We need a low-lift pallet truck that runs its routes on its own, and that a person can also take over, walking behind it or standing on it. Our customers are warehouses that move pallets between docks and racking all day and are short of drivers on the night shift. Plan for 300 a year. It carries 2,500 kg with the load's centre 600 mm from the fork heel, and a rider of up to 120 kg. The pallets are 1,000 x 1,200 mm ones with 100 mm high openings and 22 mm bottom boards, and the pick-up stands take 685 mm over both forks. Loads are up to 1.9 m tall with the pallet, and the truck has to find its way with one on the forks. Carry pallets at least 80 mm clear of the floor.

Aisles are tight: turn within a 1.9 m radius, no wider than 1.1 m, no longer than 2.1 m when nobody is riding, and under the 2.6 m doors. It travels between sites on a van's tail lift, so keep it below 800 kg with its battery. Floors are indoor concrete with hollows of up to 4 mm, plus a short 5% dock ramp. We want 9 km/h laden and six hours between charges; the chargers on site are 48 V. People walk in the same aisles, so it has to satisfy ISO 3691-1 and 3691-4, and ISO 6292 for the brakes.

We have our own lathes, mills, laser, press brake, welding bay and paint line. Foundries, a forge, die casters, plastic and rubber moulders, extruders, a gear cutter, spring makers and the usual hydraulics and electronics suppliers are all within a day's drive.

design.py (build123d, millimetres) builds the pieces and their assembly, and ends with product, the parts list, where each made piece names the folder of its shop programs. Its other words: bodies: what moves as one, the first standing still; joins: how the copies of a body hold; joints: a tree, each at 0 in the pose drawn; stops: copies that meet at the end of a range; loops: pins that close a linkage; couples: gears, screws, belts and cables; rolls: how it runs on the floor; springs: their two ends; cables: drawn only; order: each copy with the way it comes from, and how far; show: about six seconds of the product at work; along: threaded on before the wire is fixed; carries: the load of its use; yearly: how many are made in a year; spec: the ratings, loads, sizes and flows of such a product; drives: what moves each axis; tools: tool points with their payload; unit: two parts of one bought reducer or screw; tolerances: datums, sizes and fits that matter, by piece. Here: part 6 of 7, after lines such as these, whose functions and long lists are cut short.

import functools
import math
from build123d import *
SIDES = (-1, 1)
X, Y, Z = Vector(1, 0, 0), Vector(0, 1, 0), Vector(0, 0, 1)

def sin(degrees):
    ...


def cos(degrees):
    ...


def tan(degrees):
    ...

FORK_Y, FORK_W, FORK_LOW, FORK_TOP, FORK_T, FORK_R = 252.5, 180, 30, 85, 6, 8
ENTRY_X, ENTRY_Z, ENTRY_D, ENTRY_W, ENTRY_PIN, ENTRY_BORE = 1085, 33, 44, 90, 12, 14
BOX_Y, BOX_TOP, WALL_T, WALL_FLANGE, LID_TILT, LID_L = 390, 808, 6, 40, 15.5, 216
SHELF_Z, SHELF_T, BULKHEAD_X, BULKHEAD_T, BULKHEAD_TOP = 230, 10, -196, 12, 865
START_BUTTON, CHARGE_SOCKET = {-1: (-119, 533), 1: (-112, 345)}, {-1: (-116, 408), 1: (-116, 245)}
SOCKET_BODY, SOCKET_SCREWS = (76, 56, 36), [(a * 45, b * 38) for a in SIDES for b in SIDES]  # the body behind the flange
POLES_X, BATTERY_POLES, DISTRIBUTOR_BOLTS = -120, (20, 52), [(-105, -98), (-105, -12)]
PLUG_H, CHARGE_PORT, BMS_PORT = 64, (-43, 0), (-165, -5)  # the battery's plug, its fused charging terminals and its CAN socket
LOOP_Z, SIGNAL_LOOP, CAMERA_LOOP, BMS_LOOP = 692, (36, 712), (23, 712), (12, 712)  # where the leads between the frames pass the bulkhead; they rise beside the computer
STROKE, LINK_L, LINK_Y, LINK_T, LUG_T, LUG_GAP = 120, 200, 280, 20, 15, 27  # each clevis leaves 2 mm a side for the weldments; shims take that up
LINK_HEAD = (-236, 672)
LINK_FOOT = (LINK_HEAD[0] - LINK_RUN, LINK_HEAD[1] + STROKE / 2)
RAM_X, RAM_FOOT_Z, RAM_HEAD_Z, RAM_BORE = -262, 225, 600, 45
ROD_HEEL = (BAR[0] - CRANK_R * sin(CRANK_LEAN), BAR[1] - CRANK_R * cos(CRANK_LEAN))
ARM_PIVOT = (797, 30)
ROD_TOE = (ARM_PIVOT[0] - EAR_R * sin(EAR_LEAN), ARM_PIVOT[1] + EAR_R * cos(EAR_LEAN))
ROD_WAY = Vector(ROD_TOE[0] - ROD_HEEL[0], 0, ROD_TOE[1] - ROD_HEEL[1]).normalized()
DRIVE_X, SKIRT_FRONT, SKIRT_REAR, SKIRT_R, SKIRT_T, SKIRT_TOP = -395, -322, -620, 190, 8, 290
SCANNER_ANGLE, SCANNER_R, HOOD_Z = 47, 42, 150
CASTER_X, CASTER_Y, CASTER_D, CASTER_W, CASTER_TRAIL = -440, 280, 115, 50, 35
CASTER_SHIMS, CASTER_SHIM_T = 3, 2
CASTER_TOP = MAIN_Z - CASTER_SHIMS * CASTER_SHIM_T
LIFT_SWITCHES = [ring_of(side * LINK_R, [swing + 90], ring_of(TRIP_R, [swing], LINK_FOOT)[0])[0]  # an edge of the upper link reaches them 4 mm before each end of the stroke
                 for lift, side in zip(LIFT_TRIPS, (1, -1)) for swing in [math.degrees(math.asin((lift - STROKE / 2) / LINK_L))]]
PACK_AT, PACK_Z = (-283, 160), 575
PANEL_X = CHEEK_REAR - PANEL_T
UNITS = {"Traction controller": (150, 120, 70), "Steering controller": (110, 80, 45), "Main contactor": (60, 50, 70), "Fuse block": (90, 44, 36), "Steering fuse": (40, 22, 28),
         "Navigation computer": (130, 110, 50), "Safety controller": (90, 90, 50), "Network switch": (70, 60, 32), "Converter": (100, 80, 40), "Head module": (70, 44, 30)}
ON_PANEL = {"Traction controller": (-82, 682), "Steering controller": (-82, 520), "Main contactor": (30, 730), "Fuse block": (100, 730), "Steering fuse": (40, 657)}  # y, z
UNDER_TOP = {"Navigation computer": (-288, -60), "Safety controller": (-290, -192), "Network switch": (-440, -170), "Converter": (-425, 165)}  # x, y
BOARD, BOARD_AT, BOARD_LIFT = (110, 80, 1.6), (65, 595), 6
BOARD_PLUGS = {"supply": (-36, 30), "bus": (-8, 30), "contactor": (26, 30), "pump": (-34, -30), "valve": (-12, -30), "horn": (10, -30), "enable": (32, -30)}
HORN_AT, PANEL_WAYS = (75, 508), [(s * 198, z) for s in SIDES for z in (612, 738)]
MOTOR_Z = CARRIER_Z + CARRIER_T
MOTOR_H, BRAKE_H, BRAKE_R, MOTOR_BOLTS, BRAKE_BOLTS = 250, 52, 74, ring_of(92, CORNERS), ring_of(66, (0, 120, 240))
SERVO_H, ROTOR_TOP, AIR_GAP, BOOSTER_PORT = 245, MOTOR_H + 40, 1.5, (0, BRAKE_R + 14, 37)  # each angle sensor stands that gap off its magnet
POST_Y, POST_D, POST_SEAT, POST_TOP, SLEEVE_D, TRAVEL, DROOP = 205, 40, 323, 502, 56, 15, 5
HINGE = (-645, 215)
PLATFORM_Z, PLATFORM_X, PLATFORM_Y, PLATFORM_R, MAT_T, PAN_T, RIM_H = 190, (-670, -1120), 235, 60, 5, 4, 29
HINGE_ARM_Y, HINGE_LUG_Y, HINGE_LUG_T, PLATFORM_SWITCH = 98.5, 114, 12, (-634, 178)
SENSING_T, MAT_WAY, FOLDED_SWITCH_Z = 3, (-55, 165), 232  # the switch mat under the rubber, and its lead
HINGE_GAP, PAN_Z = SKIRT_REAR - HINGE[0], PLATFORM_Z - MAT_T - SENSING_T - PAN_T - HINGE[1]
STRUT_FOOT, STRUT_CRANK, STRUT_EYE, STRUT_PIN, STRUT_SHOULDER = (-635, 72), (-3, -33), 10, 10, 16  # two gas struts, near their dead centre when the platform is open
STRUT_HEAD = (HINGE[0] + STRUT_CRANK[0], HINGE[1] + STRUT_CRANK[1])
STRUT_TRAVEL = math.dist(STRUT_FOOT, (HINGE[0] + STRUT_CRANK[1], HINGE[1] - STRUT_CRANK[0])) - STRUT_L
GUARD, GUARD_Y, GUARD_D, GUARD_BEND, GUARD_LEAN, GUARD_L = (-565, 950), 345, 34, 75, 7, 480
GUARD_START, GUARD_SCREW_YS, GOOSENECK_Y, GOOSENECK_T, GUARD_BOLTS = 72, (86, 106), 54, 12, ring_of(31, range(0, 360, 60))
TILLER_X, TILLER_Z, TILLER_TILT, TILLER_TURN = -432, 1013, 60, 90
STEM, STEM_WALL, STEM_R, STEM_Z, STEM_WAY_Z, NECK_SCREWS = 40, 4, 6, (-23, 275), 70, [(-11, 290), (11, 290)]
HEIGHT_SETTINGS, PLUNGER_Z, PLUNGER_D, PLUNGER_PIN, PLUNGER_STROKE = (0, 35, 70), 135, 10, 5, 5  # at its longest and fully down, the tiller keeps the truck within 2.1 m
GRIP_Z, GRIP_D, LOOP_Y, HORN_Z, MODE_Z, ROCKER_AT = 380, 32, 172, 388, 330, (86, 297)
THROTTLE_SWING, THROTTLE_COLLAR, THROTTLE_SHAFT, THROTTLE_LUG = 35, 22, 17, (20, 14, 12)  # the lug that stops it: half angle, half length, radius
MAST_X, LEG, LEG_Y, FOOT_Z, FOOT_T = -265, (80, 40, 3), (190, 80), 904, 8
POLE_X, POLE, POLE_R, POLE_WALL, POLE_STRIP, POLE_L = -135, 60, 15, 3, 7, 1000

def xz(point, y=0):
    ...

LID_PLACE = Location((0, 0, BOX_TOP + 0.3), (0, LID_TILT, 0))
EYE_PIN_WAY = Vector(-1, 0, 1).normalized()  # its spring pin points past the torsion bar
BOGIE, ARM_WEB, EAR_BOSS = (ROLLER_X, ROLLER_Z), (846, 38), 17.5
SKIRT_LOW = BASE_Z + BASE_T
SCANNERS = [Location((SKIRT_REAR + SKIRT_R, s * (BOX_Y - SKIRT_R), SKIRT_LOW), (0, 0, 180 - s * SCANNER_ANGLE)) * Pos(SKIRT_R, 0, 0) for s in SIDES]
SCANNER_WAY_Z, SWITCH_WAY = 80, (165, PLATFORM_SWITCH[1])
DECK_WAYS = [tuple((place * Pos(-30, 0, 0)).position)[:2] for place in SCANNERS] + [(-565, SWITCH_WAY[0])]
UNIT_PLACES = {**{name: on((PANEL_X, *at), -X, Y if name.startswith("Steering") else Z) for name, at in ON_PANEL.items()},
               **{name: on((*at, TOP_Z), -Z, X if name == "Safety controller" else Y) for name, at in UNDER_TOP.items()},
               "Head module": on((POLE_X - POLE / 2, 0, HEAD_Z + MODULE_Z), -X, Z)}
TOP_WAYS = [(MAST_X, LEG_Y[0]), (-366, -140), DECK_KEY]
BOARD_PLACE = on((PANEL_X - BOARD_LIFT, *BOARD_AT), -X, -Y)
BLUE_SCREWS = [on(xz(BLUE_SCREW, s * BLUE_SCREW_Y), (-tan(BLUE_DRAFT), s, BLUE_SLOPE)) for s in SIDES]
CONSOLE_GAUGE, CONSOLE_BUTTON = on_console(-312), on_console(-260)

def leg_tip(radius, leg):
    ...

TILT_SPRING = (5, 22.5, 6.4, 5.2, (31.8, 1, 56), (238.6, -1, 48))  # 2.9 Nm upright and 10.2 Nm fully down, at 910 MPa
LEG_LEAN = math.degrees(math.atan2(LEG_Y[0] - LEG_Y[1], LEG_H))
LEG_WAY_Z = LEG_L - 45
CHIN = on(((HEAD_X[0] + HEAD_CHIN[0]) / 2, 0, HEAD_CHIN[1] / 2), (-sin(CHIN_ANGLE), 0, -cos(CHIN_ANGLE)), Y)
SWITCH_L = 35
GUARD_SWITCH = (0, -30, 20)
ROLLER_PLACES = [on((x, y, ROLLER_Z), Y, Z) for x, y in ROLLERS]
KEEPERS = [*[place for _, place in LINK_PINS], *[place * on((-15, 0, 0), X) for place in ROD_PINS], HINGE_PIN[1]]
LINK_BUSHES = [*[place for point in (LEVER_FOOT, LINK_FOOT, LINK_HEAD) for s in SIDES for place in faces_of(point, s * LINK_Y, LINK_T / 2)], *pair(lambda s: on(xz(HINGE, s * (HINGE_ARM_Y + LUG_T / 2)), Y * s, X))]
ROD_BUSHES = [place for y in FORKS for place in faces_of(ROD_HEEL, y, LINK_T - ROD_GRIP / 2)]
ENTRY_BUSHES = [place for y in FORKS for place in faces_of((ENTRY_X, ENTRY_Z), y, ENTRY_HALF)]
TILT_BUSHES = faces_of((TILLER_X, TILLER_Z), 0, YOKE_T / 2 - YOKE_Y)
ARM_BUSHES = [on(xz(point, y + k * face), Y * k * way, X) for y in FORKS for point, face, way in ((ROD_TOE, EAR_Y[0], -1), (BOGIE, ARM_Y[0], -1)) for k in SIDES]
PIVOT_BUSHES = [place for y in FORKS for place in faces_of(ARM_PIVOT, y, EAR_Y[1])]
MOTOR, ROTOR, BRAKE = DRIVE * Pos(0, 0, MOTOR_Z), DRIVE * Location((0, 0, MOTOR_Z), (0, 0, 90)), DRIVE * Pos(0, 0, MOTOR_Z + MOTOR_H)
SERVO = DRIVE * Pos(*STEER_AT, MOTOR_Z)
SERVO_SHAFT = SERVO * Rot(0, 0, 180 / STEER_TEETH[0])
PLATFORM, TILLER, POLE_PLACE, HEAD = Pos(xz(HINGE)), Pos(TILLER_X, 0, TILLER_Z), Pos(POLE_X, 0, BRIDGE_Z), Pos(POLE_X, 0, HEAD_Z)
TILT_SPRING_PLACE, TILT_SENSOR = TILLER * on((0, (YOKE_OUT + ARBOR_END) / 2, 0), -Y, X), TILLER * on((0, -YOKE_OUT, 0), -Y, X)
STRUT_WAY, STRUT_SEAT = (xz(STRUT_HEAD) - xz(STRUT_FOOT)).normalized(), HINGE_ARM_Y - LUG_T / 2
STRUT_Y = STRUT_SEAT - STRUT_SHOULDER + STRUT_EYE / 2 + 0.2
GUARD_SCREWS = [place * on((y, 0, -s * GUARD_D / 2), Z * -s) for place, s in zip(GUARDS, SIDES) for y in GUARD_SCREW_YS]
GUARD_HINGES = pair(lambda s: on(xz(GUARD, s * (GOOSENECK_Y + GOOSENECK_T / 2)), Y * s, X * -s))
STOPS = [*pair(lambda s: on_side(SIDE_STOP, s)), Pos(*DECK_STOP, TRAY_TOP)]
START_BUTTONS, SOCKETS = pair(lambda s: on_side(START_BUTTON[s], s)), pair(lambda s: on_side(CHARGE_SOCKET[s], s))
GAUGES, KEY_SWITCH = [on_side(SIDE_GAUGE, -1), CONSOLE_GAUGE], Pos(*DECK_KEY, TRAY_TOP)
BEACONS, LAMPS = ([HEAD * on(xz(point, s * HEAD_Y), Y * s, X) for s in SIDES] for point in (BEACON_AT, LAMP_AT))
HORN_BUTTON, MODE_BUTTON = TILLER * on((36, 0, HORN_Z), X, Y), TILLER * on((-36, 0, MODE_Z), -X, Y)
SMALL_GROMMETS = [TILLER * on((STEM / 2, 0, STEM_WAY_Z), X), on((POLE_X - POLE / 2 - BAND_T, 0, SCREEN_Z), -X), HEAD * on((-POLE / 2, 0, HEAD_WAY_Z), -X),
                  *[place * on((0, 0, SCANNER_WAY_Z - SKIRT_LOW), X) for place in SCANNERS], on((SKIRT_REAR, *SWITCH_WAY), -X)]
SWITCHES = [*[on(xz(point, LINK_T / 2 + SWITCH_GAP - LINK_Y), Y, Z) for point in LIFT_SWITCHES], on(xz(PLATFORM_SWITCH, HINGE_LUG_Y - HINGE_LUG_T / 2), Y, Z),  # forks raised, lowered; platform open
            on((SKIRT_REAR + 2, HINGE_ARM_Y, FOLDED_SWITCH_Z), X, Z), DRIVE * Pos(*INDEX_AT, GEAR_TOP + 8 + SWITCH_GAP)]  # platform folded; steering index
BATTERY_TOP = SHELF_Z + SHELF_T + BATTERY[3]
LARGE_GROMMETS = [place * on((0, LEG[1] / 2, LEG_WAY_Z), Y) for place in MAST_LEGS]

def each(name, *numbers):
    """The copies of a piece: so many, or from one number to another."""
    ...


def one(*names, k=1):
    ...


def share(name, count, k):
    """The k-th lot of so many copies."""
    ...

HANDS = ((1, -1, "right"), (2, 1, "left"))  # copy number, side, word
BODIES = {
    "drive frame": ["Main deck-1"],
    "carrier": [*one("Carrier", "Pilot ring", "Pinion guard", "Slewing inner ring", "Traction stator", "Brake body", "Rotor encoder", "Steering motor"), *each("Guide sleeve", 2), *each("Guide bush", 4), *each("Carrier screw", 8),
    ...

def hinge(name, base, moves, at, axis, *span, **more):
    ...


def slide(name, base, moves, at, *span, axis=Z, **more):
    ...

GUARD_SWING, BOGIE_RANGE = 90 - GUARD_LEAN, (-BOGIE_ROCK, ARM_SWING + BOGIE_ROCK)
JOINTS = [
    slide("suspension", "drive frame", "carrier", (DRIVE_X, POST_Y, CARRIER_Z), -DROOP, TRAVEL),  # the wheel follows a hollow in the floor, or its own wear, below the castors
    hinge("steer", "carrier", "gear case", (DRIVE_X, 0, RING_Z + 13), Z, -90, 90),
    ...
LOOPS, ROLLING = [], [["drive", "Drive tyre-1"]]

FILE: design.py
for k, s, hand in HANDS:
    y = s * FORK_Y
    BODIES |= {
        f"{hand} link": [f"Upper link-{k}", *share("Link bush", 2, k + 2), *share("Link bush", 2, k + 4)],
        f"{hand} barrel": [f"Cylinder barrel-{k}"],
        f"{hand} ram": [f"Cylinder ram-{k}"],
        f"{hand} rod": [*one("Rod eye", "Push rod", "Rod adjuster", "Locknut", "Left-hand locknut", "Rod head", "Rod pin", "Ear pin", "Head roll pin", k=k), f"Keeper pin-{10 + k}"],
        f"{hand} arm": [f"Roller arm-{k}", *share("Arm bush", 4, k), *share("Pivot bush", 2, k), *share("Bogie stop", 2, k)],
        f"{hand} bogie": [*[copy for name in ("Rocker", "Trunnion", "Trunnion roll pin", "Roller axle") for copy in share(name, 2, k)],
                          *[copy for name in ("Roller bearing inner", "Roller washer", "Axle roll pin") for copy in share(name, 4, k)]],
        f"{hand} entry wheel": [f"Entry wheel-{k}", *share("Entry bush", 2, k)],
        f"{hand} caster": [f"Caster fork-{k}"],
        f"{hand} caster wheel": [f"Caster wheel-{k}"],
        f"{hand} guard": [*one("Guard spindle", "Guard tube", "Guard pad", "Guard cushion", k=k), *share("Guard screw", 2, k)],
        f"{hand} strut body": [f"Strut body-{k}"],
        f"{hand} strut rod": [f"Strut rod-{k}"],
    }
    JOINTS += [
        hinge(f"{hand} link", "drive frame", f"{hand} link", xz(LINK_FOOT, s * LINK_Y), -Y),
        hinge(f"{hand} barrel", "drive frame", f"{hand} barrel", (RAM_X, s * LINK_Y, RAM_FOOT_Z), Y),
        slide("lift" if s < 0 else "left lift", f"{hand} barrel", f"{hand} ram", (RAM_X, s * LINK_Y, RAM_FOOT_Z + 250), 0, STROKE),
        hinge(f"{hand} rod", "lever", f"{hand} rod", xz(ROD_HEEL, y), Y),
        hinge(f"{hand} arm", "fork frame", f"{hand} arm", xz(ARM_PIVOT, y), Y),
        hinge(f"{hand} bogie", f"{hand} arm", f"{hand} bogie", xz(BOGIE, y), -Y, *BOGIE_RANGE, after={"lift": STROKE}, holds_by="load"),  # it rocks with the floor at any height of the lift
        hinge(f"{hand} entry wheel", "fork frame", f"{hand} entry wheel", (ENTRY_X, y, ENTRY_Z), Y),
        hinge(f"{hand} swivel", "drive frame", f"{hand} caster", (CASTER_X, s * CASTER_Y, CASTER_TOP - 12), Z),
        hinge(f"{hand} caster wheel", f"{hand} caster", f"{hand} caster wheel", (CASTER_X - CASTER_TRAIL, s * CASTER_Y, CASTER_D / 2), Y),
        hinge(f"{hand} guard", "drive frame", f"{hand} guard", xz(GUARD, s * GOOSENECK_Y), Y, 0, GUARD_SWING, holds_by=one("Guard hinge", "Guard spindle", k=k)),
        hinge(f"{hand} strut foot", "drive frame", f"{hand} strut body", xz(STRUT_FOOT, s * STRUT_Y), Y),
        slide(f"{hand} strut", f"{hand} strut body", f"{hand} strut rod", xz(STRUT_FOOT, s * STRUT_Y) + STRUT_WAY * 80, 0, STRUT_TRAVEL, axis=STRUT_WAY),
    ]
    LOOPS += [{"between": [f"{hand} link", "fork frame"], "at": xz(LINK_HEAD, s * LINK_Y), "axis": Y},
              {"between": [f"{hand} ram", "fork frame"], "at": (RAM_X, s * LINK_Y, RAM_HEAD_Z), "axis": Y},
              {"between": [f"{hand} rod", f"{hand} arm"], "at": xz(ROD_TOE, y), "axis": Y},
              {"between": [f"{hand} strut rod", "platform"], "at": xz(STRUT_HEAD, s * STRUT_Y), "axis": Y}]
    ROLLING.append([f"{hand} caster wheel", f"Caster wheel-{k}"])
for k, place in enumerate(ROLLER_PLACES, 1):
    BODIES[f"roller {k}"] = [*one("Roller core", "Roller tyre", k=k), *share("Roller bearing outer", 2, k)]
    JOINTS.append(hinge(f"roller {k}", "right bogie" if k < 3 else "left bogie", f"roller {k}", place.position, Y))
    ROLLING.append([f"roller {k}", f"Roller tyre-{k}"])

STOP_LIST = [("suspension", -DROOP, "Guide bush-1", "Guide post-1"), ("suspension", TRAVEL, "Guide bush-2", "Spring cap-1"), ("platform", 0, "Hinge arm-1", "Skirt-1"), ("platform", 90, "Hinge arm-1", "Skirt-1"),
             *[("tiller turn", s * TILLER_TURN, "Turn stop-1", "Tiller column-1") for s in SIDES], ("tiller tilt", 0, "Tiller stem-1", "Tilt buffer-1"), ("tiller tilt", TILLER_TILT, "Tiller stem-1", "Tilt buffer-2"),
             *[(f"{hand} strut", at, f"Hinge arm-{k}", "Skirt-1") for k, _, hand in HANDS for at in (0, STRUT_TRAVEL)],
             *[(joint, at, f"Cylinder ram-{k}", f"Cylinder barrel-{k}") for k, joint in ((1, "lift"), (2, "left lift")) for at in (0, STROKE)],
             *[(f"{hand} bogie", at, f"Rocker-{2 * k}", f"Bogie stop-{2 * k}") for k, _, hand in HANDS for at in BOGIE_RANGE],
             *[("tiller height", at, "Slide stop-1", "Tiller stem-1") for at in HEIGHT_SETTINGS[::2]], *[("plunger", at, "Plunger pin-1", "Plunger body-1") for at in (0, PLUNGER_STROKE)],
             *[("throttle", s * THROTTLE_SWING, "Throttle wings-1", "Throttle-1") for s in SIDES]]


def joined(how, base, *others):
    return [[other, base, how] for other in others]


# Welds are MAG fillet welds, and bevelled butt welds at the fork tips and rod eyes; the levers are welded on the faces away from the rod eyes.
# Every screw in steel is set with threadlocker.
# Wrapped bushes and spring pins come oversize, and are drawn as they sit
JOINS = [
    *joined("weld", "Main deck-1", "Skirt-1", *each("Frame cheek", 4)), *joined("weld", "Skirt-1", "Base plate-1", "Top plate-1", *each("Hinge lug", 2), *each("Strut lug", 2), *each("Gap strip", 2)),
    *joined("weld", "Top plate-1", *each("Frame cheek", 4), *each("Mast post", 4), *each("Deck spacer", 2), *each("Gooseneck", 2)), *joined("weld", "Base plate-1", *each("Scanner hood", 2)),
    *joined("weld", "Carrier-1", *each("Guide sleeve", 2), "Pinion guard-1"), *joined("weld", "Gooseneck tie-1", *each("Gooseneck", 2)), *joined("weld", "Top rib-1", "Top plate-1", "Frame cheek-1", "Frame cheek-3"),
    *joined("weld", "Heel beam-1", "Front wall-1", *each("Side plate", 2), *each("Inner spine", 2), *each("Fork channel", 2)), *joined("weld", "Battery shelf-1", "Bulkhead-1"),
    *joined("weld", "Torsion bar-1", *each("Lift lever", 2), *each("Rod lever", 2)),
    *joined("weld", "Front wall-1", *each("Side plate", 2), *each("Fork channel", 2), "Battery shelf-1"), *joined("weld", "Bulkhead-1", *each("Side plate", 2), *each("Lift lug", 4)),
    *joined("weld", "Arch face-1", *one("Arch band", "Arch soffit", "Arch tray"), *each("Arch spacer", 4)), *joined("weld", "Platform pan-1", "Platform rim-1", *each("Hinge arm", 2)),
    *joined("weld", "Tiller spindle-1", *each("Yoke cheek", 2)), *joined("weld", "Bridge plate-1", "Bridge rim-1", *each("Mast leg", 2)),
    *joined("press", "Gear case-1", *one("Shaft seal", "Wheel bearing cup", "Pinion bearing cup"), *each("Case dowel", 4)), *joined("press", "Carrier-1", "Pilot ring-1"), *joined("press", "Case cover-1", "Wheel bearing cup-2"),
    *joined("press", "Steering gear-1", "Tail bearing cup-1", "Input seal-1"), *joined("press", "Wheel shaft-1", *each("Wheel bearing cone", 2), "Crown wheel-1"),
    *joined("press", "Bevel pinion-1", *one("Pinion bearing cone", "Tail bearing cone")), *joined("press", "Traction rotor-1", "Brake disc-1"),
    *joined("press", "Tiller column-1", *each("Tiller bearing outer", 2)), *joined("press", "Tiller spindle-1", "Turn stop-1"), *joined("press", "Torsion bar-1", *each("Bar bearing inner", 2)),
    *joined("press", "Yoke cheek-1", *each("Tilt stop", 2)), *joined("press", "Tiller stem-1", "Spring peg-1", "Tilt roll pin-1"), *joined("press", "Tilt pin-1", "Tilt roll pin-1"),
    *joined("glue", "Tilt pin-1", "Tilt magnet-1"), *joined("press", "Battery-1", "Battery plug-1"), *joined("press", "Electrical panel-1", *each("Standoff", 4)),
    *joined("press", "Tiller stem-1", "Small grommet-1"), *joined("press", "Pole-1", *each("Small grommet", 2, 3)), *joined("press", "Wheel hub-1", "Tyre band-1"),
    *joined("press", "Skirt-1", *each("Small grommet", 4, 6)), *joined("press", "Main deck-1", *each("Plate grommet", 3)), *joined("press", "Top plate-1", *each("Plate grommet", 4, 6)),
    *joined("press", "Mast foot-2", "Plate grommet-7"), *joined("press", "Bridge plate-1", "Plate grommet-8"), *joined("press", "Front wall-1", *each("Wall grommet", 3)), *joined("press", "Bulkhead-1", "Cable entry-1"), *joined("snap", "Lid-1", "Lid pull-1"),
    *joined("press", "Right head shell-1", "Camera insert-1"), *joined("press", "Left head shell-1", "Camera insert-2"),
    *joined("glue", "Switch mat-1", "Platform pan-1", "Mat-1"), *joined("glue", "Base plate-1", "Touch edge-1"), *joined("glue", "Blue cover-1", "Knee guard-1"), *joined("glue", "Bridge plate-1", "Pole foot-1"),
    *joined("glue", "Right head shell-1", "Status light-1", "Speaker-1"), *joined("glue", "Left head shell-1", "Status light-2"),
]
for k, _, hand in HANDS:
    JOINS += [
        *joined("weld", f"Fork channel-{k}", *one("Side plate", "Inner spine", "Fork tip", k=k)), *joined("weld", f"Bearing block-{k}", f"Side plate-{k}", "Heel beam-1"),
        *joined("weld", f"Heel gusset-{k}", f"Inner spine-{k}", "Heel beam-1", "Front wall-1"),
        *joined("weld", f"Side plate-{k}", "Battery shelf-1", *share("Cover spacer", 3, k), f"Lid bracket-{k}", f"Battery guide-{k + 2}"), *joined("weld", "Front wall-1", f"Battery guide-{k}"),
        *joined("weld", f"{hand.title()} cover-1", *share("Cover spacer", 3, k + 2)),
        *joined("press", f"Lid bracket-{k}", f"Wall grommet-{k + 3}"), *joined("glue", "Lid-1", f"Lid stud-{k}"), *joined("snap", f"Wall grommet-{k + 3}", f"Lid stud-{k}"),
        *joined("weld", f"Fork tip-{k}", *one("Side plate", "Inner spine", k=k)), *joined("weld", f"Push rod-{k}", f"Rod eye-{k}"), *joined("weld", f"Frame cheek-{2 * k}", f"Cover stud-{k}"),
        *joined("press", f"Entry wheel-{k}", *share("Entry bush", 2, k)),
        *joined("press", f"Yoke cheek-{k}", f"Tilt bush-{3 - k}"), *joined("press", f"Tilt stop-{k}", f"Tilt buffer-{k}"), *joined("press", f"Keeper pin-{10 + k}", *one("Rod eye", "Rod pin", k=k)),
        *joined("weld", f"Mast foot-{k}", f"Mast leg-{k}"), *joined("press", f"Mast leg-{k}", f"Large grommet-{k}"), *joined("press", f"Guide sleeve-{k}", *share("Guide bush", 2, k)), *joined("press", f"Bar housing-{k}", f"Bar bearing outer-{k}"),
        *joined("press", f"Lift lever-{k}", *share("Link bush", 2, k), f"Rod bush-{k + 1}"), *joined("press", f"Upper link-{k}", *BODIES[f"{hand} link"][1:]), *joined("press", f"Rod lever-{k}", f"Rod bush-{3 * k - 2}"),
        *joined("press", f"Hinge arm-{k}", f"Link bush-{12 + k}"), *joined("press", f"Roller arm-{k}", *share("Arm bush", 4, k), *share("Pivot bush", 2, k), *share("Bogie stop", 2, k)), *joined("press", f"Rod head-{k}", f"Head roll pin-{k}"),
        *joined("press", f"Fork tip-{k}", *one("Tip roll pin", "Entry pin", k=k)), *joined("glue", f"Guard pad-{k}", *one("Guard tube", "Guard cushion", k=k)),
    ]
PIN_SEATS = [*[f"Frame cheek-{k}" for k in (1, 3, 1, 3, 2, 4)], *[f"Lift lug-{k}" for k in (2, 4, 2, 4)]]
for k, seat in enumerate(PIN_SEATS, 1):
    JOINS += joined("press", f"Link pin-{k}", seat, f"Keeper pin-{k}")
JOINS += joined("press", "Hinge pin-1", "Hinge lug-1", "Keeper pin-13")
for k in range(1, 5):
    JOINS += [*joined("overmould", f"Roller core-{k}", f"Roller tyre-{k}"), *joined("press", f"Roller core-{k}", *share("Roller bearing outer", 2, k)),
              *joined("press", f"Roller axle-{k}", *share("Axle roll pin", 2, k)), *joined("press", f"Trunnion roll pin-{k}", f"Rocker-{k}", f"Trunnion-{k}")]


def tips(place, spring, bodies):
    half = spring[2] * spring[3] / 2
    return {end: [body, (place * Pos(*leg_tip(spring[1], leg), z)).position] for end, body, leg, z in zip(("from", "to"), bodies, spring[4:], (-half, half))}


SPRINGS = [*[{"copy": f"Suspension spring-{k}", "from": ["carrier", (DRIVE_X, s * POST_Y, MOTOR_Z)], "to": ["drive frame", (DRIVE_X, s * POST_Y, POST_TOP)]} for k, s, _ in HANDS],
           {"copy": "Tilt spring-1", **tips(TILT_SPRING_PLACE, TILT_SPRING, ("tiller", "yoke"))}]


# Order of assembly

def put(copies, way=None, travel=80):
    """One step; a list of moves leads from the copies' place outward."""
    step = {"put": [copies] if isinstance(copies, str) else copies}
    return step if way is None else {**step, "path": way} if isinstance(way, list) else {**step, "from": way, "travel": travel}


def group(name, steps, way, travel=80):
    return [{"group": name, "steps": steps}, put("@" + name, way, travel)]


def in_turn(copies, places, travel=60):
    """Each copy comes in along the z of its place."""
    return [put(copy, Plane(place).z_dir, travel) for copy, place in zip(copies, places)]


def bushes(first, last, name="Link bush", places=LINK_BUSHES, travel=25):
    return in_turn(each(name, first, last), places[first - 1:], travel)


def bearing(name, k, rings=("inner", "outer")):
    return [f"{name} {part}-{k}" for part in rings]


def keeper(k, *further):
    return put(f"Keeper pin-{k}", [Plane(KEEPERS[k - 1]).z_dir * (60 if further else 30), *further])


def pinned(k, way, *further):
    """A clevis pin and its keeper."""
    return [put(f"Link pin-{k}", way, 72), keeper(k, *further)]


def panel_fitting(copies, place, nut_number):
    out = Plane(place).z_dir
    return [*[put(copy, out, 60) for copy in copies], put(f"Panel nut-{nut_number}", -out, 26)]


def unit_steps(name, way):
    k = list(UNIT_PLACES).index(name) + 1
    return [put(f"{name}-1", way, 100), put(share("Unit screw", 2, k), way, 100)]


TAPERED = ("cone", "cup")
FRAME_STEPS = [
    put("Main deck-1"), put(each("Frame cheek", 4), Z, 120), put("Skirt-1", -X, 330), *in_turn(each("Cover stud", 2), BLUE_SCREWS, 20), put("Base plate-1", -Z), put("Top rib-1", Z), put("Top plate-1", Z),
    put([*each("Mast post", 4), *each("Deck spacer", 2), *each("Gooseneck", 2)], Z), put([*each("Hinge lug", 2), *each("Strut lug", 2)], -X), put(each("Gap strip", 2), X), put(each("Scanner hood", 2), Z, 260),
    put("Gooseneck tie-1", Z), put(each("Plate grommet", 6), Z, 20), *in_turn(each("Small grommet", 4, 6), SMALL_GROMMETS[3:], 20),
    *[put(f"Scanner-{k}", Plane(place).x_dir, 130) for k, place in enumerate(SCANNERS, 1)], put(each("Scanner screw", 4), -Z, 30), put("Touch edge-1", Z * -1, 40),
    *[step for name in UNDER_TOP for step in unit_steps(name, -Z)],
    *group("column", [put("Tiller column-1"), put(bearing("Tiller bearing", 1), -Z), put(bearing("Tiller bearing", 2), Z)], Z), put(each("Column screw", 4), -Z, 40),
    *in_turn(each("Proximity switch", 4), SWITCHES, 40), *in_turn(each("Switch nut", 4), SWITCHES, 30),
]
GEARBOX_STEPS = [
    put("Gear case-1"), put("Shaft seal-1", -Y, 30), put("Bearing shim-1", Y, 90), put(bearing("Wheel bearing", 1, TAPERED), Y, 90), put("Wheel shaft-1", -Y, 120),
    put("Pinion shim-1", Z, 110),
    *group("bevel shaft", [put("Bevel pinion-1"), put(bearing("Pinion bearing", 1, TAPERED), Z, 120), put("Spur spacer-1", Z, 110), put("Spur key-1", Y, 20), put("Spur wheel-1", Z, 60), put("Pinion nut-1", Z, 40),
                           put("Tail bearing cone-1", Z, 40)], Z, 160),
    put("Crown key-1", [Z * 6, Y * 80]), put("Crown wheel-1", Y), put("Wheel bearing cone-2", Y, 40), put("Shaft circlip-1", Y, 20), put(each("Case dowel", 3, 4), Y, 30),
    # Tapered roller bearings come apart: these two cups are pressed into cover and steering gear on the bench, over their shims
    *group("case cover", [put("Case cover-1"), put("Bearing shim-2", -Y, 30), put("Wheel bearing cup-2", -Y, 30), put("Cover O-ring-1", -Y, 20)], Y, 40), put([*each("Case cover screw", 6), *each("Oil plug", 2)], Y, 30),
    put(each("Case dowel", 2), Z, 30), *group("steering gear", [put("Steering gear-1"), put("Tail shim-1", -Z, 30), put("Tail bearing cup-1", -Z, 30)], Z, 40),
    put([*each("Case screw", 6), *one("Input seal", "Breather")], Z, 50),
    put(one("Slewing outer ring", "Slewing inner ring"), Z, 40), put(each("Ring screw", 8), Z, 50),
    *group("carrier", [put("Carrier-1"), put("Pinion guard-1", -Z), put(each("Guide sleeve", 2), Z), put(["Guide bush-1", "Guide bush-3"], -Z, 40), put(["Guide bush-2", "Guide bush-4"], Z, 40),
                       put("Pilot ring-1", Z, 40), put("Proximity switch-5", Z, 40), put("Switch nut-5", -Z, 20)], Z, 60), put(each("Carrier screw", 8), Z, 50),
    *group("traction motor", [put(one("Traction stator", "Traction rotor")), put("Pinion key-1", Y, 20), put("Motor pinion-1", -Z, 40), put("Pinion washer-1", -Z, 20), put("Pinion screw-1", -Z, 30)], Z, 130),
    put(each("Motor screw", 4), Z, 260), put("Brake key-1", Y, 20), put("Encoder magnet-1", Z, 20), put(one("Brake body", "Brake disc"), Z), put(each("Brake screw", 3), Z), put("Rotor encoder-1", Z, 30), put(each("Encoder screw", 2), Z, 30),
    *group("steering motor", [put(one("Steering motor", "Steering output")), put("Pinion key-2", Plane(SERVO_SHAFT).x_dir, 20), put("Steering pinion-1", -Z, 40), put("Pinion washer-2", -Z, 20), put("Pinion screw-2", -Z, 30)], Z, 360),
    put(each("Steering motor screw", 4), Z, 240),
    *group("wheel", [put("Wheel hub-1"), put(one("Tyre band", "Drive tyre"), -Y, 90)], -Y, 120), put(each("Wheel screw", 5), -Y),
    put(each("Guide post", 2), -Z, 190), put(each("Suspension spring", 2), Z, 130), put(each("Spring cap", 2), Z, 30), put(each("Post screw", 2), Z, 50),
]
DRIVE_STEPS = [
    *group("drive unit", GEARBOX_STEPS, [Z * 22, X * 330]), put(each("Post washer", 2), -Z, 200), put(each("Post screw", 3, 4), -Z, 200),
    *[put(share("Caster shim", 2, k + 1), -Z, 200) for k in range(CASTER_SHIMS)], *[put(one("Caster mount", "Caster fork", "Caster wheel", k=k), -Z, 200) for k, _, _ in HANDS], put(each("Caster screw", 8), -Z, 200),
    put("Power pack-1", X, 180), put(each("Pack screw", 2), -Y, 30),
]
for k, s, hand in HANDS:
    DRIVE_STEPS += [put(one("Cylinder barrel", "Cylinder ram", k=k), X, 100), *pinned(2 + k, Y * -s),
                    *group(f"{hand} link", [put(f"Upper link-{k}"), *bushes(3 + 2 * k, 4 + 2 * k), *bushes(7 + 2 * k, 8 + 2 * k)], X, 260), put(share("Link shim", 2, k), -X, 120), *pinned(4 + k, Y * s)]


def leg_steps(k):
    """Bogie, roller arm and push rod of one fork."""
    bogie = [put(f"Rocker-{2 * k - 1}")]
    for n in (2 * k - 1, 2 * k):
        roller = [put(f"Roller core-{n}"), {"put": [f"Roller tyre-{n}"], "in_place": "poured"}, put(bearing("Roller bearing", 2 * n - 1), Y, 20), put(f"Roller axle-{n}", -Y, 110),
                  put(bearing("Roller bearing", 2 * n), -Y, 40), put(f"Roller washer-{2 * n - 1}", Y, 20), put(f"Roller washer-{2 * n}", -Y, 20)]
        bogie += group(f"roller {n}", roller, Y, 30)
    bogie += [put(f"Rocker-{2 * k}", Y, 30), put(share("Axle roll pin", 4, k), Z, 60)]
    steps = [put(f"Roller arm-{k}"), *bushes(4 * k - 3, 4 * k, "Arm bush", ARM_BUSHES), *bushes(2 * k - 1, 2 * k, "Pivot bush", PIVOT_BUSHES),
             *group(f"bogie {k}", bogie, X, 140), put(f"Trunnion-{2 * k - 1}", -Y, 40), put(f"Trunnion-{2 * k}", Y, 40),
             put(share("Trunnion roll pin", 2, k), Z, 60), put(f"Bogie stop-{2 * k - 1}", -Y, 40), put(f"Bogie stop-{2 * k}", Y, 40)]
    adjuster = [put(f"Rod adjuster-{k}"), put(f"Locknut-{k}", -ROD_WAY, 40), put(f"Left-hand locknut-{k}", ROD_WAY, 40)]
    rod = [put(f"Push rod-{k}"), put(f"Rod eye-{k}", -ROD_WAY, 40), *group(f"adjuster {k}", adjuster, ROD_WAY, 40), put(f"Rod head-{k}", ROD_WAY, 40)]
    return [*steps, *group(f"rod {k}", rod, Z, 60), put(f"Ear pin-{k}", Y, 140), put(f"Head roll pin-{k}", ROD_WAY.cross(Y), 40)]


FORK_STEPS = [
    put("Front wall-1"), put(each("Fork channel", 2), X, 40), put([*each("Side plate", 2), *each("Inner spine", 2)], -Z, 860), put("Heel beam-1", -X, 320),
    put(each("Heel gusset", 2), -X), put(each("Bearing block", 2), -X, 280), put("Battery shelf-1", -X, 320), put(each("Battery guide", 4), -X, 320), put("Bulkhead-1", -X, 120), put(each("Lift lug", 4), -X),
    *[put(f"Lid bracket-{k}", Y * s) for k, s, _ in HANDS], put(each("Wall grommet", 4, 5), Plane(LID_PLACE).z_dir, 20),
    put(each("Fork tip", 2), X, 100), *[put(share("Cover spacer", 3, k), Y * s) for k, s, _ in HANDS],
    put(each("Wall grommet", 3), -X, 20), put("Cable entry-1", -X, 20), put("Pallet camera-1", X), put(each("Camera screw", 2), X, 30),
    *group("arch", [put("Arch face-1"), put(each("Arch spacer", 4), -X), put("Arch tray-1", -X), put(one("Arch band", "Arch soffit"), -X), put(each("Load strip", 2), X, 20), put(each("Strip screw", 4), -X, 100)], X, 100),
    put(each("Arch screw", 2), [X * -80, Z * -200]), put(each("Arch screw", 3, 4), -X, 40),
    *group("lever", [put("Torsion bar-1"), *[put(f"{name}-{k}", Y * s, 130) for name in ("Rod lever", "Lift lever") for k, s, _ in HANDS], *bushes(1, 4),
                     *bushes(1, 4, "Rod bush", ROD_BUSHES, 22)], -Z, 200),
]
for k, s, hand in HANDS:
    FORK_STEPS += [*group(f"{hand} housing", [put(f"Bar housing-{k}"), put(bearing("Bar bearing", k), Y * -s, 40)], Y * s, 70), put(share("Housing screw", 4, k), Y * s, 50),
                   *group(f"{hand} leg", leg_steps(k), -Z, 120), put(f"Arm pin-{k}", Y * s, 190), put(f"Tip roll pin-{k}", Z, 70), put(f"Rod pin-{k}", Y * -s, 90), put(f"Keeper pin-{10 + k}", EYE_PIN_WAY, 45),
                   *group(f"{hand} entry wheel", [put(f"Entry wheel-{k}"), *bushes(2 * k - 1, 2 * k, "Entry bush", ENTRY_BUSHES)], -Z), put(f"Entry pin-{k}", Y * s, 150), put(f"Tip sensor-{k}", -Z), put(share("Tip sensor screw", 4, k), Z, 30)]
SIDE_FITTINGS = {k: [*panel_fitting(one("Stop collar", "Stop button", k=k), STOPS[k - 1], k), *panel_fitting([f"Start button-{k}"], START_BUTTONS[k - 1], 2 + k),
                     put(f"Charge socket-{k}", Y * s), put(share("Socket screw", 4, k), Y * s, 30), put(share("Socket nut", 4, k), Y * -s, 20), *(panel_fitting(["Gauge-1"], GAUGES[0], 5) if s < 0 else [])] for k, s, _ in HANDS}
BOX_STEPS = [*group("fork frame", FORK_STEPS, X, 160), put(each("Link shim", 5, 8), -Z, 60), put(each("Link shim", 9, 12), [Z * 90, X * -40])]
for k, s, hand in HANDS:
    BOX_STEPS += [*pinned(k, Y * -s), *pinned(6 + k, Y * s, *[Z * -30, X * -380] * (s < 0)), *pinned(8 + k, Y * s, X * -380),
                  *group(f"{hand} cover", [put(f"{hand.title()} cover-1"), put(share("Cover spacer", 3, k + 2), Y * -s), *SIDE_FITTINGS[k]], Y * s),
                  put(share("Side cover screw", 3, k), Y * s, 30), put(share("Cover stay screw", 3, k), Y * -s, 40)]
BATTERY_STEPS = [put("Battery-1", [Z * (BOX_TOP - SHELF_Z + 2), X * 220]), put(each("Battery screw", 2), -Z, 40), put(one("Signal distributor", "Battery plug"), [Z * 320, X * 220]), put(each("Distributor screw", 2), Z, 30),
                 *group("lid", [put("Lid-1"), put("Lid pull-1", Plane(LID_PLACE).z_dir, 30), put(each("Lid stud", 2), -Plane(LID_PLACE).z_dir, 40)], Plane(LID_PLACE).z_dir, 60)]
PANEL_STEPS = [put("Electrical panel-1"), put(each("Standoff", 4), -X, 20), *[step for name in ON_PANEL for step in unit_steps(name, -X)], put("Control board-1", -X), put(each("Board screw", 4), -X, 30),
               put("Horn-1", -X), put(each("Cover post", 2), -X), put(each("Cover post screw", 2), X, 30)]
DECK_STEPS = [put("Deck-1"), *panel_fitting(one("Stop collar", "Stop button", k=3), STOPS[2], 6), *panel_fitting(["Key switch-1"], KEY_SWITCH, 7), *panel_fitting(["Gauge-2"], CONSOLE_GAUGE, 8),
              *panel_fitting(["Reset button-1"], CONSOLE_BUTTON, 9)]
TILLER_HEAD_STEPS = [
    put("Tiller stem-1"), put("Spring peg-1", Y, 60), put("Small grommet-1", X, 20), put("Tiller slide-1", Z, 190), put("Slide stop-1", X, 20),
    *group("front shell", [put("Tiller front shell-1"), *panel_fitting(["Horn button-1"], HORN_BUTTON, 14), put(["Belly button-1", *each("Lift rocker", 2)], -X),
                           *group("throttle", [put(one("Throttle", "Throttle wings")), put("Grip tie-1", Y, 200)], -X)], X),
    *group("rear shell", [put("Tiller rear shell-1"), *panel_fitting(["Mode button-1"], MODE_BUTTON, 15), put(one("Plunger body", "Plunger pin"), -X, 30), put("Plunger nut-1", X, 20)], -X),
    put([*each("Neck screw", 2), *each("Tiller shell screw", 4), *each("Grip screw", 4)], -X, 50), put(each("Neck screw", 3, 4), X, 40),
]

RIDER_STEPS = [
    *[step for k, s, _ in HANDS for step in (put(one("Guard hinge", "Guard spindle", k=k), Y * s, 60), put(share("Guard hinge screw", 6, k), Y * s, 30))],
    *group("deck", DECK_STEPS, Z, 160), put(each("Cover washer", 2), Z, 30), put(each("Deck screw", 2), Z, 30),
    *group("yoke", [put("Tiller spindle-1"), put(each("Yoke cheek", 2), Z, 30), put("Turn stop-1", -Z, 40), *bushes(1, 2, "Tilt bush", TILT_BUSHES, 12), put(each("Tilt buffer", 2), Z),
                    put(each("Tilt stop", 2), Y, 70)], Z, 140), put("Spindle circlip-1", -Z, 40),
    put(one("Angle sensor", "Angle sensor hub"), [Z * -56, X * -200]), put(each("Angle sensor screw", 2), [Z * -70, X * -200]), put("Hub screw-1", -X, 20),
    *group("tiller", TILLER_HEAD_STEPS, Z, 120), put(each("Tilt washer", 2), X, 60),
    *group("tilt pin", [put("Tilt pin-1"), put("Tilt magnet-1", -Y, 10), put("Tilt spring-1", -Y, 110)], Y, 110), put("Tilt roll pin-1", X, 50),
    put("Tilt sensor-1", -Y, 20), put(each("Tilt sensor screw", 2), -Y, 20),
    *group("panel", PANEL_STEPS, -X, 160), put(each("Panel screw", 4), -X, 40),
    *group("rear cover", [put("Blue cover-1"), put("Knee guard-1", -X)], -X, 300), put(each("Cover knob", 2), -X, 30),
    *in_turn(each("Cover washer", 3, 4), BLUE_SCREWS, 30), *in_turn(each("Blue cover screw", 2), BLUE_SCREWS, 30),
    *[step for k, s, hand in HANDS for step in group(f"{hand} guard", [put(f"Guard tube-{k}"), put(f"Guard pad-{k}", Y * s), put(f"Guard cushion-{k}", Y * -s)], Y * s, 120)],
    *in_turn(each("Guard screw", 4), GUARD_SCREWS, 90),
    *group("platform", [put("Platform pan-1"), put("Platform rim-1", -Z), put(each("Hinge arm", 2), -Z), *bushes(13, 14), put("Switch mat-1", Z), put("Mat-1", Z),
                        *[put(copies, Y * -s, 40) for k, s, _ in HANDS for copies in (f"Strut spacer-{k + 2}", one("Strut body", "Strut rod", k=k), f"Strut screw-{k + 2}")]], [X * -30, Z * 40, X * -120]),
    put("Hinge pin-1", -Y, 260), keeper(13),
    put(each("Strut spacer", 2), [X * -25, Z * 20, X * -500]), *[put(f"Strut screw-{k}", [Y * -35 * s, Z * 20, X * -500]) for k, s, _ in HANDS],
]
MAST_STEPS = [
    put("Bridge plate-1"), put("Bridge rim-1", -Z), put(each("Mast leg", 2), -Z), put(each("Mast foot", 2), -Z), *in_turn(each("Large grommet", 2), LARGE_GROMMETS, 20), put(each("Plate grommet", 7, 8), -Z, 20),
    put("Pole-1", Z), put(each("Pole screw", 4), -Z, 50), put("Pole foot-1", Z, POLE_L),
    put("Screen bracket-1", -X), put([*each("Screen screw", 2), *each("Small grommet", 2, 3)], -X, 20), put("Screen-1", -X), put(each("Screen screw", 3, 4), X, 30),
    put("Lidar plate-1", Z), put(each("Lidar plate screw", 4), Z, 40), put("Lidar-1", Z), put(each("Lidar screw", 2), Z, 90), *unit_steps("Head module", -X),
]
for k, s, hand in HANDS:
    fitted = [put(f"{hand.title()} head shell-1"), put(f"Camera insert-{k}", -Plane(CHIN).z_dir, 10), *panel_fitting([f"Beacon-{k}"], BEACONS[k - 1], 9 + k), put(f"Antenna-{k}", Z, 40), put(f"Antenna nut-{k}", -Z, 20),
              *panel_fitting([f"Line lamp-{k}"], LAMPS[k - 1], 11 + k), put(f"Status light-{k}", X + Y * s, 20), *([put("Speaker-1", Y)] if s < 0 else [])]
    MAST_STEPS += [*group(f"{hand} head", fitted, Y * s), put(share("Head screw", 2, k), Y * s, 50)]
MAST_STEPS += [put("Obstacle camera-1", Plane(CHIN).z_dir, 40), put(each("Obstacle camera screw", 2), Plane(CHIN).z_dir, 30)]
ORDER = [*FRAME_STEPS, *DRIVE_STEPS, *BOX_STEPS, *RIDER_STEPS, *group("mast", MAST_STEPS, Z, 200), put(each("Mast screw", 4), Z, 40), *BATTERY_STEPS]


# Cables. They run in braided sleeve, tied to the frame every 150 mm, and end in plugs or lugs that are not drawn

def to(x=None, y=None, z=None):
    """A corner that keeps the other coordinates of the one before."""
    return (x, y, z)


def onto(point, *stages):
    """Corners that reach a point, some coordinates at a time."""
    return [to(**{axis: getattr(Vector(point), axis.upper()) for axis in stage}) for stage in stages]


def cable(d, colour, body, start, *way):
    """Straight runs with bends of three diameters and more; a body's name hands the following corners to that body."""
    corners = [(body, Vector(start))]
    for item in way:
        if isinstance(item, str):
            body = item
        else:
            corners.append((body, Vector(*[old if new is None else new for old, new in zip(corners[-1][1], item)])))
    runs = [b[1] - a[1] for a, b in zip(corners, corners[1:])]
    through = [[*corners[0], runs[0].normalized()]]
    for (body, corner), before, after in zip(corners[1:], runs, runs[1:]):
        back = 3.1 * d * tan(before.get_angle(after) / 2)
        through += [[body, corner - before.normalized() * back, before.normalized()], *[[body, corner + after.normalized() * back, after.normalized()]] * (back > 0.1)]
    return {"d": d, "finish": f"{colour} rubber", "through": [*through, [*corners[-1], runs[-1].normalized()]]}


def plug(name, k, along=0, across=0, lug=0):
    """A spot on one of a unit's two plugs; a lug lies that far above it."""
    length, _, high = UNITS[name]
    return (UNIT_PLACES[name] * Pos(k * length / 4 + along, across, high + lug)).position


def spot(place, x=0, y=0, z=0):
    return (place * Pos(x, y, z)).position


def socket_lug(side, along):
    """A spot on top of a charging socket's body."""
    x, z = CHARGE_SOCKET[side]
    return Vector(x + along, side * (BOX_Y - SOCKET_BODY[2] + 8), z + SOCKET_BODY[1] / 2)


def terminal(name, along=0):
    return spot(BOARD_PLACE, BOARD_PLUGS[name][0] + along, BOARD_PLUGS[name][1], BOARD[2])


FRAME, BOX = "drive frame", "fork frame"
TRACTION_DRIVE, STEERING_DRIVE, SAFETY, COMPUTER, NETWORK = "Traction controller", "Steering controller", "Safety controller", "Navigation computer", "Network switch"
POLE_Z = BATTERY_TOP + 14
PACK = Pos(*PACK_AT, PACK_Z)
POWER = [
    cable(12, "red", BOX, (POLES_X, BATTERY_POLES[1], BATTERY_TOP + PLUG_H), to(z=LOOP_Z), to(x=-225), FRAME, to(x=-360, z=752), to(x=-445), to(y=208), *onto(plug("Fuse block", 1, 4.5, lug=6), "x", "y")),
    cable(12, "black", BOX, (POLES_X, BATTERY_POLES[0], BATTERY_TOP + PLUG_H), to(z=LOOP_Z), to(x=-225), FRAME, to(x=-360, z=752), to(x=-445), to(y=-190), *onto(plug(TRACTION_DRIVE, 1, 20, -22, 6), "x", "yz")),
    cable(12, "red", FRAME, plug("Fuse block", -1), *onto(plug("Main contactor", -1, lug=6), "x", "yz")),
    cable(12, "red", FRAME, plug("Main contactor", 1, -5, lug=6), plug(TRACTION_DRIVE, 1, 20, 22, 6)),
    cable(10, "red", FRAME, plug("Main contactor", 1, 6), to(x=-595), to(y=186, z=732), to(x=-405), *onto(spot(PACK, -22, -75, 157), "y", "x")),
    cable(10, "black", FRAME, plug(TRACTION_DRIVE, 1, 0, -22), to(x=-595), to(y=-186), to(x=-420), to(x=-382, y=-120, z=733), to(y=40), to(y=100, z=715), *onto(spot(PACK, -58, 2, 140), "y", "x")),
    cable(7, "black", FRAME, plug(TRACTION_DRIVE, 1, 14, -8), to(x=-583), *onto(plug("Fuse block", 1, -10, -5), "yz", "x")),
    cable(6, "red", FRAME, plug("Main contactor", 1, 6, 9), to(x=-615), *onto(plug("Steering fuse", 1), "yz", "x")),
    cable(6, "red", FRAME, plug("Steering fuse", -1), to(x=-600), *onto(plug(STEERING_DRIVE, 1, -6, 8), "yz", "x")),
    cable(6, "black", FRAME, plug("Fuse block", -1, -9, -5), to(x=-600), *onto(plug(STEERING_DRIVE, 1), "yz", "x")),
    *[cable(9, "orange", FRAME, plug(TRACTION_DRIVE, -1, -8 + 11 * k, -20, 4.5), to(y=-190), to(x=-470), to(y=-150), "carrier", to(y=-75, z=MOTOR_Z + MOTOR_H - 37 + 11 * k), to(y=-45)) for k in (-1, 0, 1)],
    cable(5, "grey", FRAME, plug(TRACTION_DRIVE, -1, -20, 10), to(x=-580), to(y=-175, z=600), to(y=-195), to(x=-560, y=-206), to(x=DRIVE_X), to(y=-170), "carrier", to(y=-100, z=660), to(y=-BRAKE_R)),
    cable(5, "grey", FRAME, plug(TRACTION_DRIVE, -1, 5, 10), to(x=-580), to(y=-195, z=645), to(x=-560, y=-206), to(x=DRIVE_X), to(y=-170), "carrier", to(y=-85, z=698), to(y=-23)),
    cable(10, "orange", FRAME, plug(STEERING_DRIVE, -1, lug=5), to(y=-140), to(y=-196, z=582), to(x=-440), "carrier", *onto(spot(SERVO, 0, -38, 170), "xz", "y")),
    cable(5, "red", FRAME, plug("Fuse block", -1, -8, 4, 3), to(y=204), to(x=-465), to(y=-120, z=770), *onto(spot(KEY_SWITCH, -3, 0, -14), "xy", "z")),
    cable(5, "red", FRAME, spot(KEY_SWITCH, 3, 0, -14), to(z=760), to(x=-458, y=-100), to(y=120), *onto(plug("Converter", 1, 0, 8), "xy", "z")),
    cable(4, "red", FRAME, spot(KEY_SWITCH, 0, -5, -14), to(z=715), to(x=-440, y=-196), to(x=-572), *onto(plug(TRACTION_DRIVE, 1, -18, -18), "yz", "x")),
    cable(4, "red", FRAME, plug(TRACTION_DRIVE, 1, -18, 8), to(x=-606), *onto(plug(STEERING_DRIVE, -1, -10, 12), "yz", "x")),
    cable(5, "black", FRAME, plug("Fuse block", 1, -8, 4, 3), to(y=215), to(x=-460), *onto(plug("Converter", 1, 8, -8), "xy", "z")),
    *[cable(8, colour, BOX, socket_lug(s, 18 * n), to(z=POLE_Z + 44 + 12 * (n > 0)), to(y=s * 290), to(x=CHARGE_PORT[0] + 7 * n, y=s * 14), to(z=POLE_Z))
      for k, s in enumerate(SIDES) for n, colour in zip(SIDES, ("black", "red"))],
]


def up_the_tiller(dy):
    """Through the hollow spindle, round the tilt pin and into the slide."""
    return [to(x=TILLER_X + 1.5, y=dy), to(z=880), "yoke", to(z=962), to(x=-378, z=990), "tiller", to(z=TILLER_Z + STEM_WAY_Z), to(x=TILLER_X), "tiller head"]


SIGNALS = [
    cable(6, "grey", FRAME, plug("Converter", -1, -8, -12), to(z=772), to(y=182), to(x=-524), to(y=140, z=690), *onto(terminal("supply"), "yz", "x")),
    cable(5, "grey", FRAME, plug("Converter", -1, -8, 12), to(z=785), to(x=-400, y=-60), *onto(plug(NETWORK, 1, 0, 8), "xy", "z")),
    cable(5, "grey", FRAME, plug("Converter", -1, 8, 12), to(z=770), to(x=-385, y=0), *onto(plug(COMPUTER, 1, 0, -18), "xy", "z")),
    cable(5, "grey", FRAME, plug("Converter", -1, 8, 0), to(z=776), to(x=-410, y=-110), *onto(plug(SAFETY, -1, -8, -15), "xy", "z")),
    cable(5, "blue", FRAME, plug(COMPUTER, -1, -10, -18), to(z=764), *onto(plug(NETWORK, 1, 0, -8), "xy", "z")),
    cable(5, "blue", FRAME, plug(SAFETY, -1, -8, 0), to(z=770), *onto(plug(NETWORK, -1, 0, 8), "xy", "z")),
    cable(5, "purple", FRAME, terminal("bus", 3), to(x=-585), *onto(plug(TRACTION_DRIVE, -1, 18, 22), "yz", "x")),
    cable(5, "purple", FRAME, plug(TRACTION_DRIVE, -1, -18, 25), to(x=-578), *onto(plug(STEERING_DRIVE, 1, 12), "yz", "x")),
    cable(5, "purple", FRAME, terminal("bus", -3), to(x=-545), to(y=180), to(x=-440), to(x=-400, y=80, z=700), to(x=-330, y=-20, z=740), *onto(plug(COMPUTER, 1, -12, 0), "xy", "z")),
    cable(5, "yellow", FRAME, plug(SAFETY, -1, 2, 15), to(z=705), to(x=-440, y=-204), to(x=-580), *onto(plug(TRACTION_DRIVE, 1, -18, -5), "yz", "x")),
    cable(5, "yellow", FRAME, plug(SAFETY, -1, 10, 15), to(z=595), to(x=-440, y=-180), to(x=-570), *onto(plug(STEERING_DRIVE, -1, 10, -12), "yz", "x")),
    cable(4, "yellow", FRAME, plug(SAFETY, -1, 10, 0), to(z=574), to(x=-440, y=-178), to(x=-520), to(y=-20), *onto(terminal("enable"), "yz", "x")),
    cable(4, "yellow", FRAME, plug(SAFETY, -1, -2, -15), to(z=712), to(x=-440, y=-178), to(x=-590), *onto(plug("Main contactor", -1, 0, -9), "yz", "x")),
    cable(4, "grey", FRAME, terminal("contactor"), to(x=-526), (-526, *ON_PANEL["Main contactor"][:1], ON_PANEL["Main contactor"][1] - 30)),
    cable(4, "grey", FRAME, terminal("horn"), to(x=-538), to(y=HORN_AT[0], z=HORN_AT[1]), to(x=PANEL_X - 32)),
    cable(4, "grey", FRAME, terminal("pump"), to(x=-520), to(y=182, z=590), to(x=-420), to(x=-340, y=80, z=690), *onto(spot(PACK, -22, -82, 138), "yz", "x")),
    cable(4, "grey", FRAME, terminal("valve"), to(x=-530), to(y=190, z=580), to(x=-420), to(x=-330, y=78), *onto(spot(PACK, 2, -85, 30), "yz", "x")),
    *[cable(4, "yellow", FRAME, plug(SAFETY, 1, -8, 15 - 5 * k), to(z=z - 12 * (k == 0)), to(x=x, y=-200), to(y=-214, z=z), *onto(spot(SWITCHES[k], z=SWITCH_L), "y")) for k, (x, z) in enumerate(LIFT_SWITCHES)],
    cable(5, "purple", FRAME, plug(SAFETY, 1, 12, 18), to(z=755), *onto(plug(COMPUTER, 1, -12, 8), "xy", "z")),
    cable(4, "yellow", FRAME, plug(SAFETY, -1, -2, -8), to(z=722), to(x=-335, y=-70), "carrier", *onto(spot(BRAKE, 40, -40, BRAKE_H + 12), "xyz"), spot(BRAKE, 16, -16, BRAKE_H + 12)),
    cable(4, "yellow", FRAME, plug(SAFETY, 1, -13, 5), to(z=710), *onto(spot(SERVO, z=SERVO_H + 45), "xyz"), "carrier", to(z=MOTOR_Z + SERVO_H)),
    cable(4, "yellow", FRAME, plug(SAFETY, -1, 5, 8), to(z=560), *onto(spot(SWITCHES[4], z=SWITCH_L + 120), "xyz"), "carrier", spot(SWITCHES[4], z=SWITCH_L)),
    cable(4, "yellow", FRAME, plug(SAFETY, 1, -8, -15), to(z=780), to(x=-380, y=-20), to(y=0, z=832), (TILLER_X + 29, 0, 832)),
    # The tiller's two leads are coiled inside the slide, for the height setting, and are drawn straight
    cable(4, "purple", FRAME, plug(TRACTION_DRIVE, -1, 18, 12), to(x=-590), to(y=-180, z=766), to(x=-440), to(x=TILLER_X, y=-100), *up_the_tiller(-2.1), to(z=TILLER_Z + GRIP_Z - 14)),
    cable(4, "yellow", FRAME, plug(SAFETY, -1, 13, 8), to(z=776), *up_the_tiller(2.1), to(z=TILLER_Z + 320), spot(TILLER, 22, 12, 350), to(z=TILLER_Z + 400), spot(TILLER, 13, 6, 410)),
    cable(3, "yellow", FRAME, plug(SAFETY, -1, 13, -8), to(z=770), to(x=TILLER_X - 2.5, y=0), to(z=880), "yoke", to(z=960), to(x=TILLER_X - 46, z=968), to(y=-34), spot(TILT_SENSOR, -30, -30, 5), spot(TILT_SENSOR, -12, -12, 5)),
    cable(3, "grey", "tiller head", spot(TILLER, 14, 0, GRIP_Z + 10), *onto(spot(HORN_BUTTON, 0, 0, -11), "x")),
    cable(3, "grey", "tiller head", spot(TILLER, -10, 0, GRIP_Z - 14), *onto(spot(MODE_BUTTON, 0, 0, -11), "z", "x")),
    *[cable(3, "grey", "tiller head", spot(TILLER, 0, s * 25, GRIP_Z - 14), to(z=TILLER_Z + 238), to(y=s * ROCKER_AT[0]), to(z=TILLER_Z + ROCKER_AT[1] - 12)) for s in SIDES],
    *[cable(4, colour, FRAME, start, to(z=782 - 5 * k), to(x=TOP_WAYS[1][0] + dx, y=TOP_WAYS[1][1] + dy), to(z=872), *way) for k, (colour, start, dx, dy, way) in enumerate((
        ("yellow", plug(SAFETY, 1, 0, -9), 0, -5, onto(spot(STOPS[2], 0, 9.5, -19), "xy")),
        ("purple", plug(COMPUTER, 1, -12, -8), 0, 5, [to(x=-330, y=0), spot(CONSOLE_GAUGE, z=-14)]),
        ("yellow", plug(SAFETY, 1, 0, 9), 5, 0, [to(x=-275, y=0), spot(CONSOLE_BUTTON, z=-11)]),
        *[("yellow", plug(SAFETY, 1, 0, 3 * s), -4, 2.5 * s, [*[to(x=-372, y=-80), to(y=85)] * (s > 0), to(x=-440, y=s * 98), to(x=-520, z=890), *onto(spot(place, *GUARD_SWITCH), "xz", "y")])
          for place, s in zip(GUARD_HINGES, SIDES)]))],
    *[cable(6, "yellow", FRAME, plug(SAFETY, 1, 9, 8 * s), to(z=680 + 4 * s), to(x=-340, y=-120), *[to(x=-310, y=0), to(x=-340, y=85), to(x=-440, y=140)] * (s > 0), *[to(x=-440, y=-135)] * (s < 0), to(z=470),
            (*DECK_WAYS[k], 280), to(z=SCANNER_WAY_Z), spot(SCANNERS[k], SCANNER_R - 30, 0, SCANNER_WAY_Z - SKIRT_LOW)) for k, s in enumerate(SIDES)],
    cable(4, "yellow", FRAME, plug(SAFETY, -1, 2, -15), to(z=560), to(x=-450, y=-232), to(z=470), spot(SCANNERS[0], -30, 6, 220), to(z=40), to(x=-644, y=-421, z=42)),
    *[cable(4, "yellow", FRAME, plug(SAFETY, -1, 10, -15 + 4 * k), to(z=545 + 5 * k), to(x=-450, y=-150), to(z=440), to(x=-560, y=-60 - 5 * k, z=400), *way) for k, way in enumerate((
        [(DECK_WAYS[2][0], DECK_WAYS[2][1] - 2.2, 380), to(z=SWITCH_WAY[1]), *onto(spot(SWITCHES[2], z=SWITCH_L), "x", "y")],
        [(DECK_WAYS[2][0], DECK_WAYS[2][1] + 2.2, 385), to(z=SWITCH_WAY[1]), to(x=-655), to(x=-675, z=145), "platform", to(x=HINGE[0] + MAT_WAY[0], y=MAT_WAY[1]), to(z=HINGE[1] + PAN_Z + PAN_T)],
        [to(x=-555, y=HINGE_ARM_Y, z=330), to(z=FOLDED_SWITCH_Z), spot(SWITCHES[3], z=SWITCH_L)]))],
]


def up_the_mast(start, dx, dy):
    """From a plug through the left leg into the pole."""
    lean = Vector(0, -sin(LEG_LEAN), cos(LEG_LEAN))
    way_out = Vector(MAST_X + dx, LEG_Y[0], FOOT_Z + FOOT_T) + lean * (LEG_WAY_Z + dy)
    return [start, to(z=768), to(x=-330 + dx, y=-10 + dy), to(y=80, z=790), to(x=-322 + dx, y=125, z=816), (MAST_X + dx, TOP_WAYS[0][1] + dy, 816), to(z=FOOT_Z + FOOT_T), way_out, way_out + lean.cross(X) * -45, (POLE_X + dx, dy, 1095)]


MODULE = "Head module"


def head_lead(k, along, across, *way):
    """From one of the plugs on the module in the head."""
    start = plug(MODULE, k, along, across)
    return cable(3, "grey", FRAME, start, start - X * 14, *way)
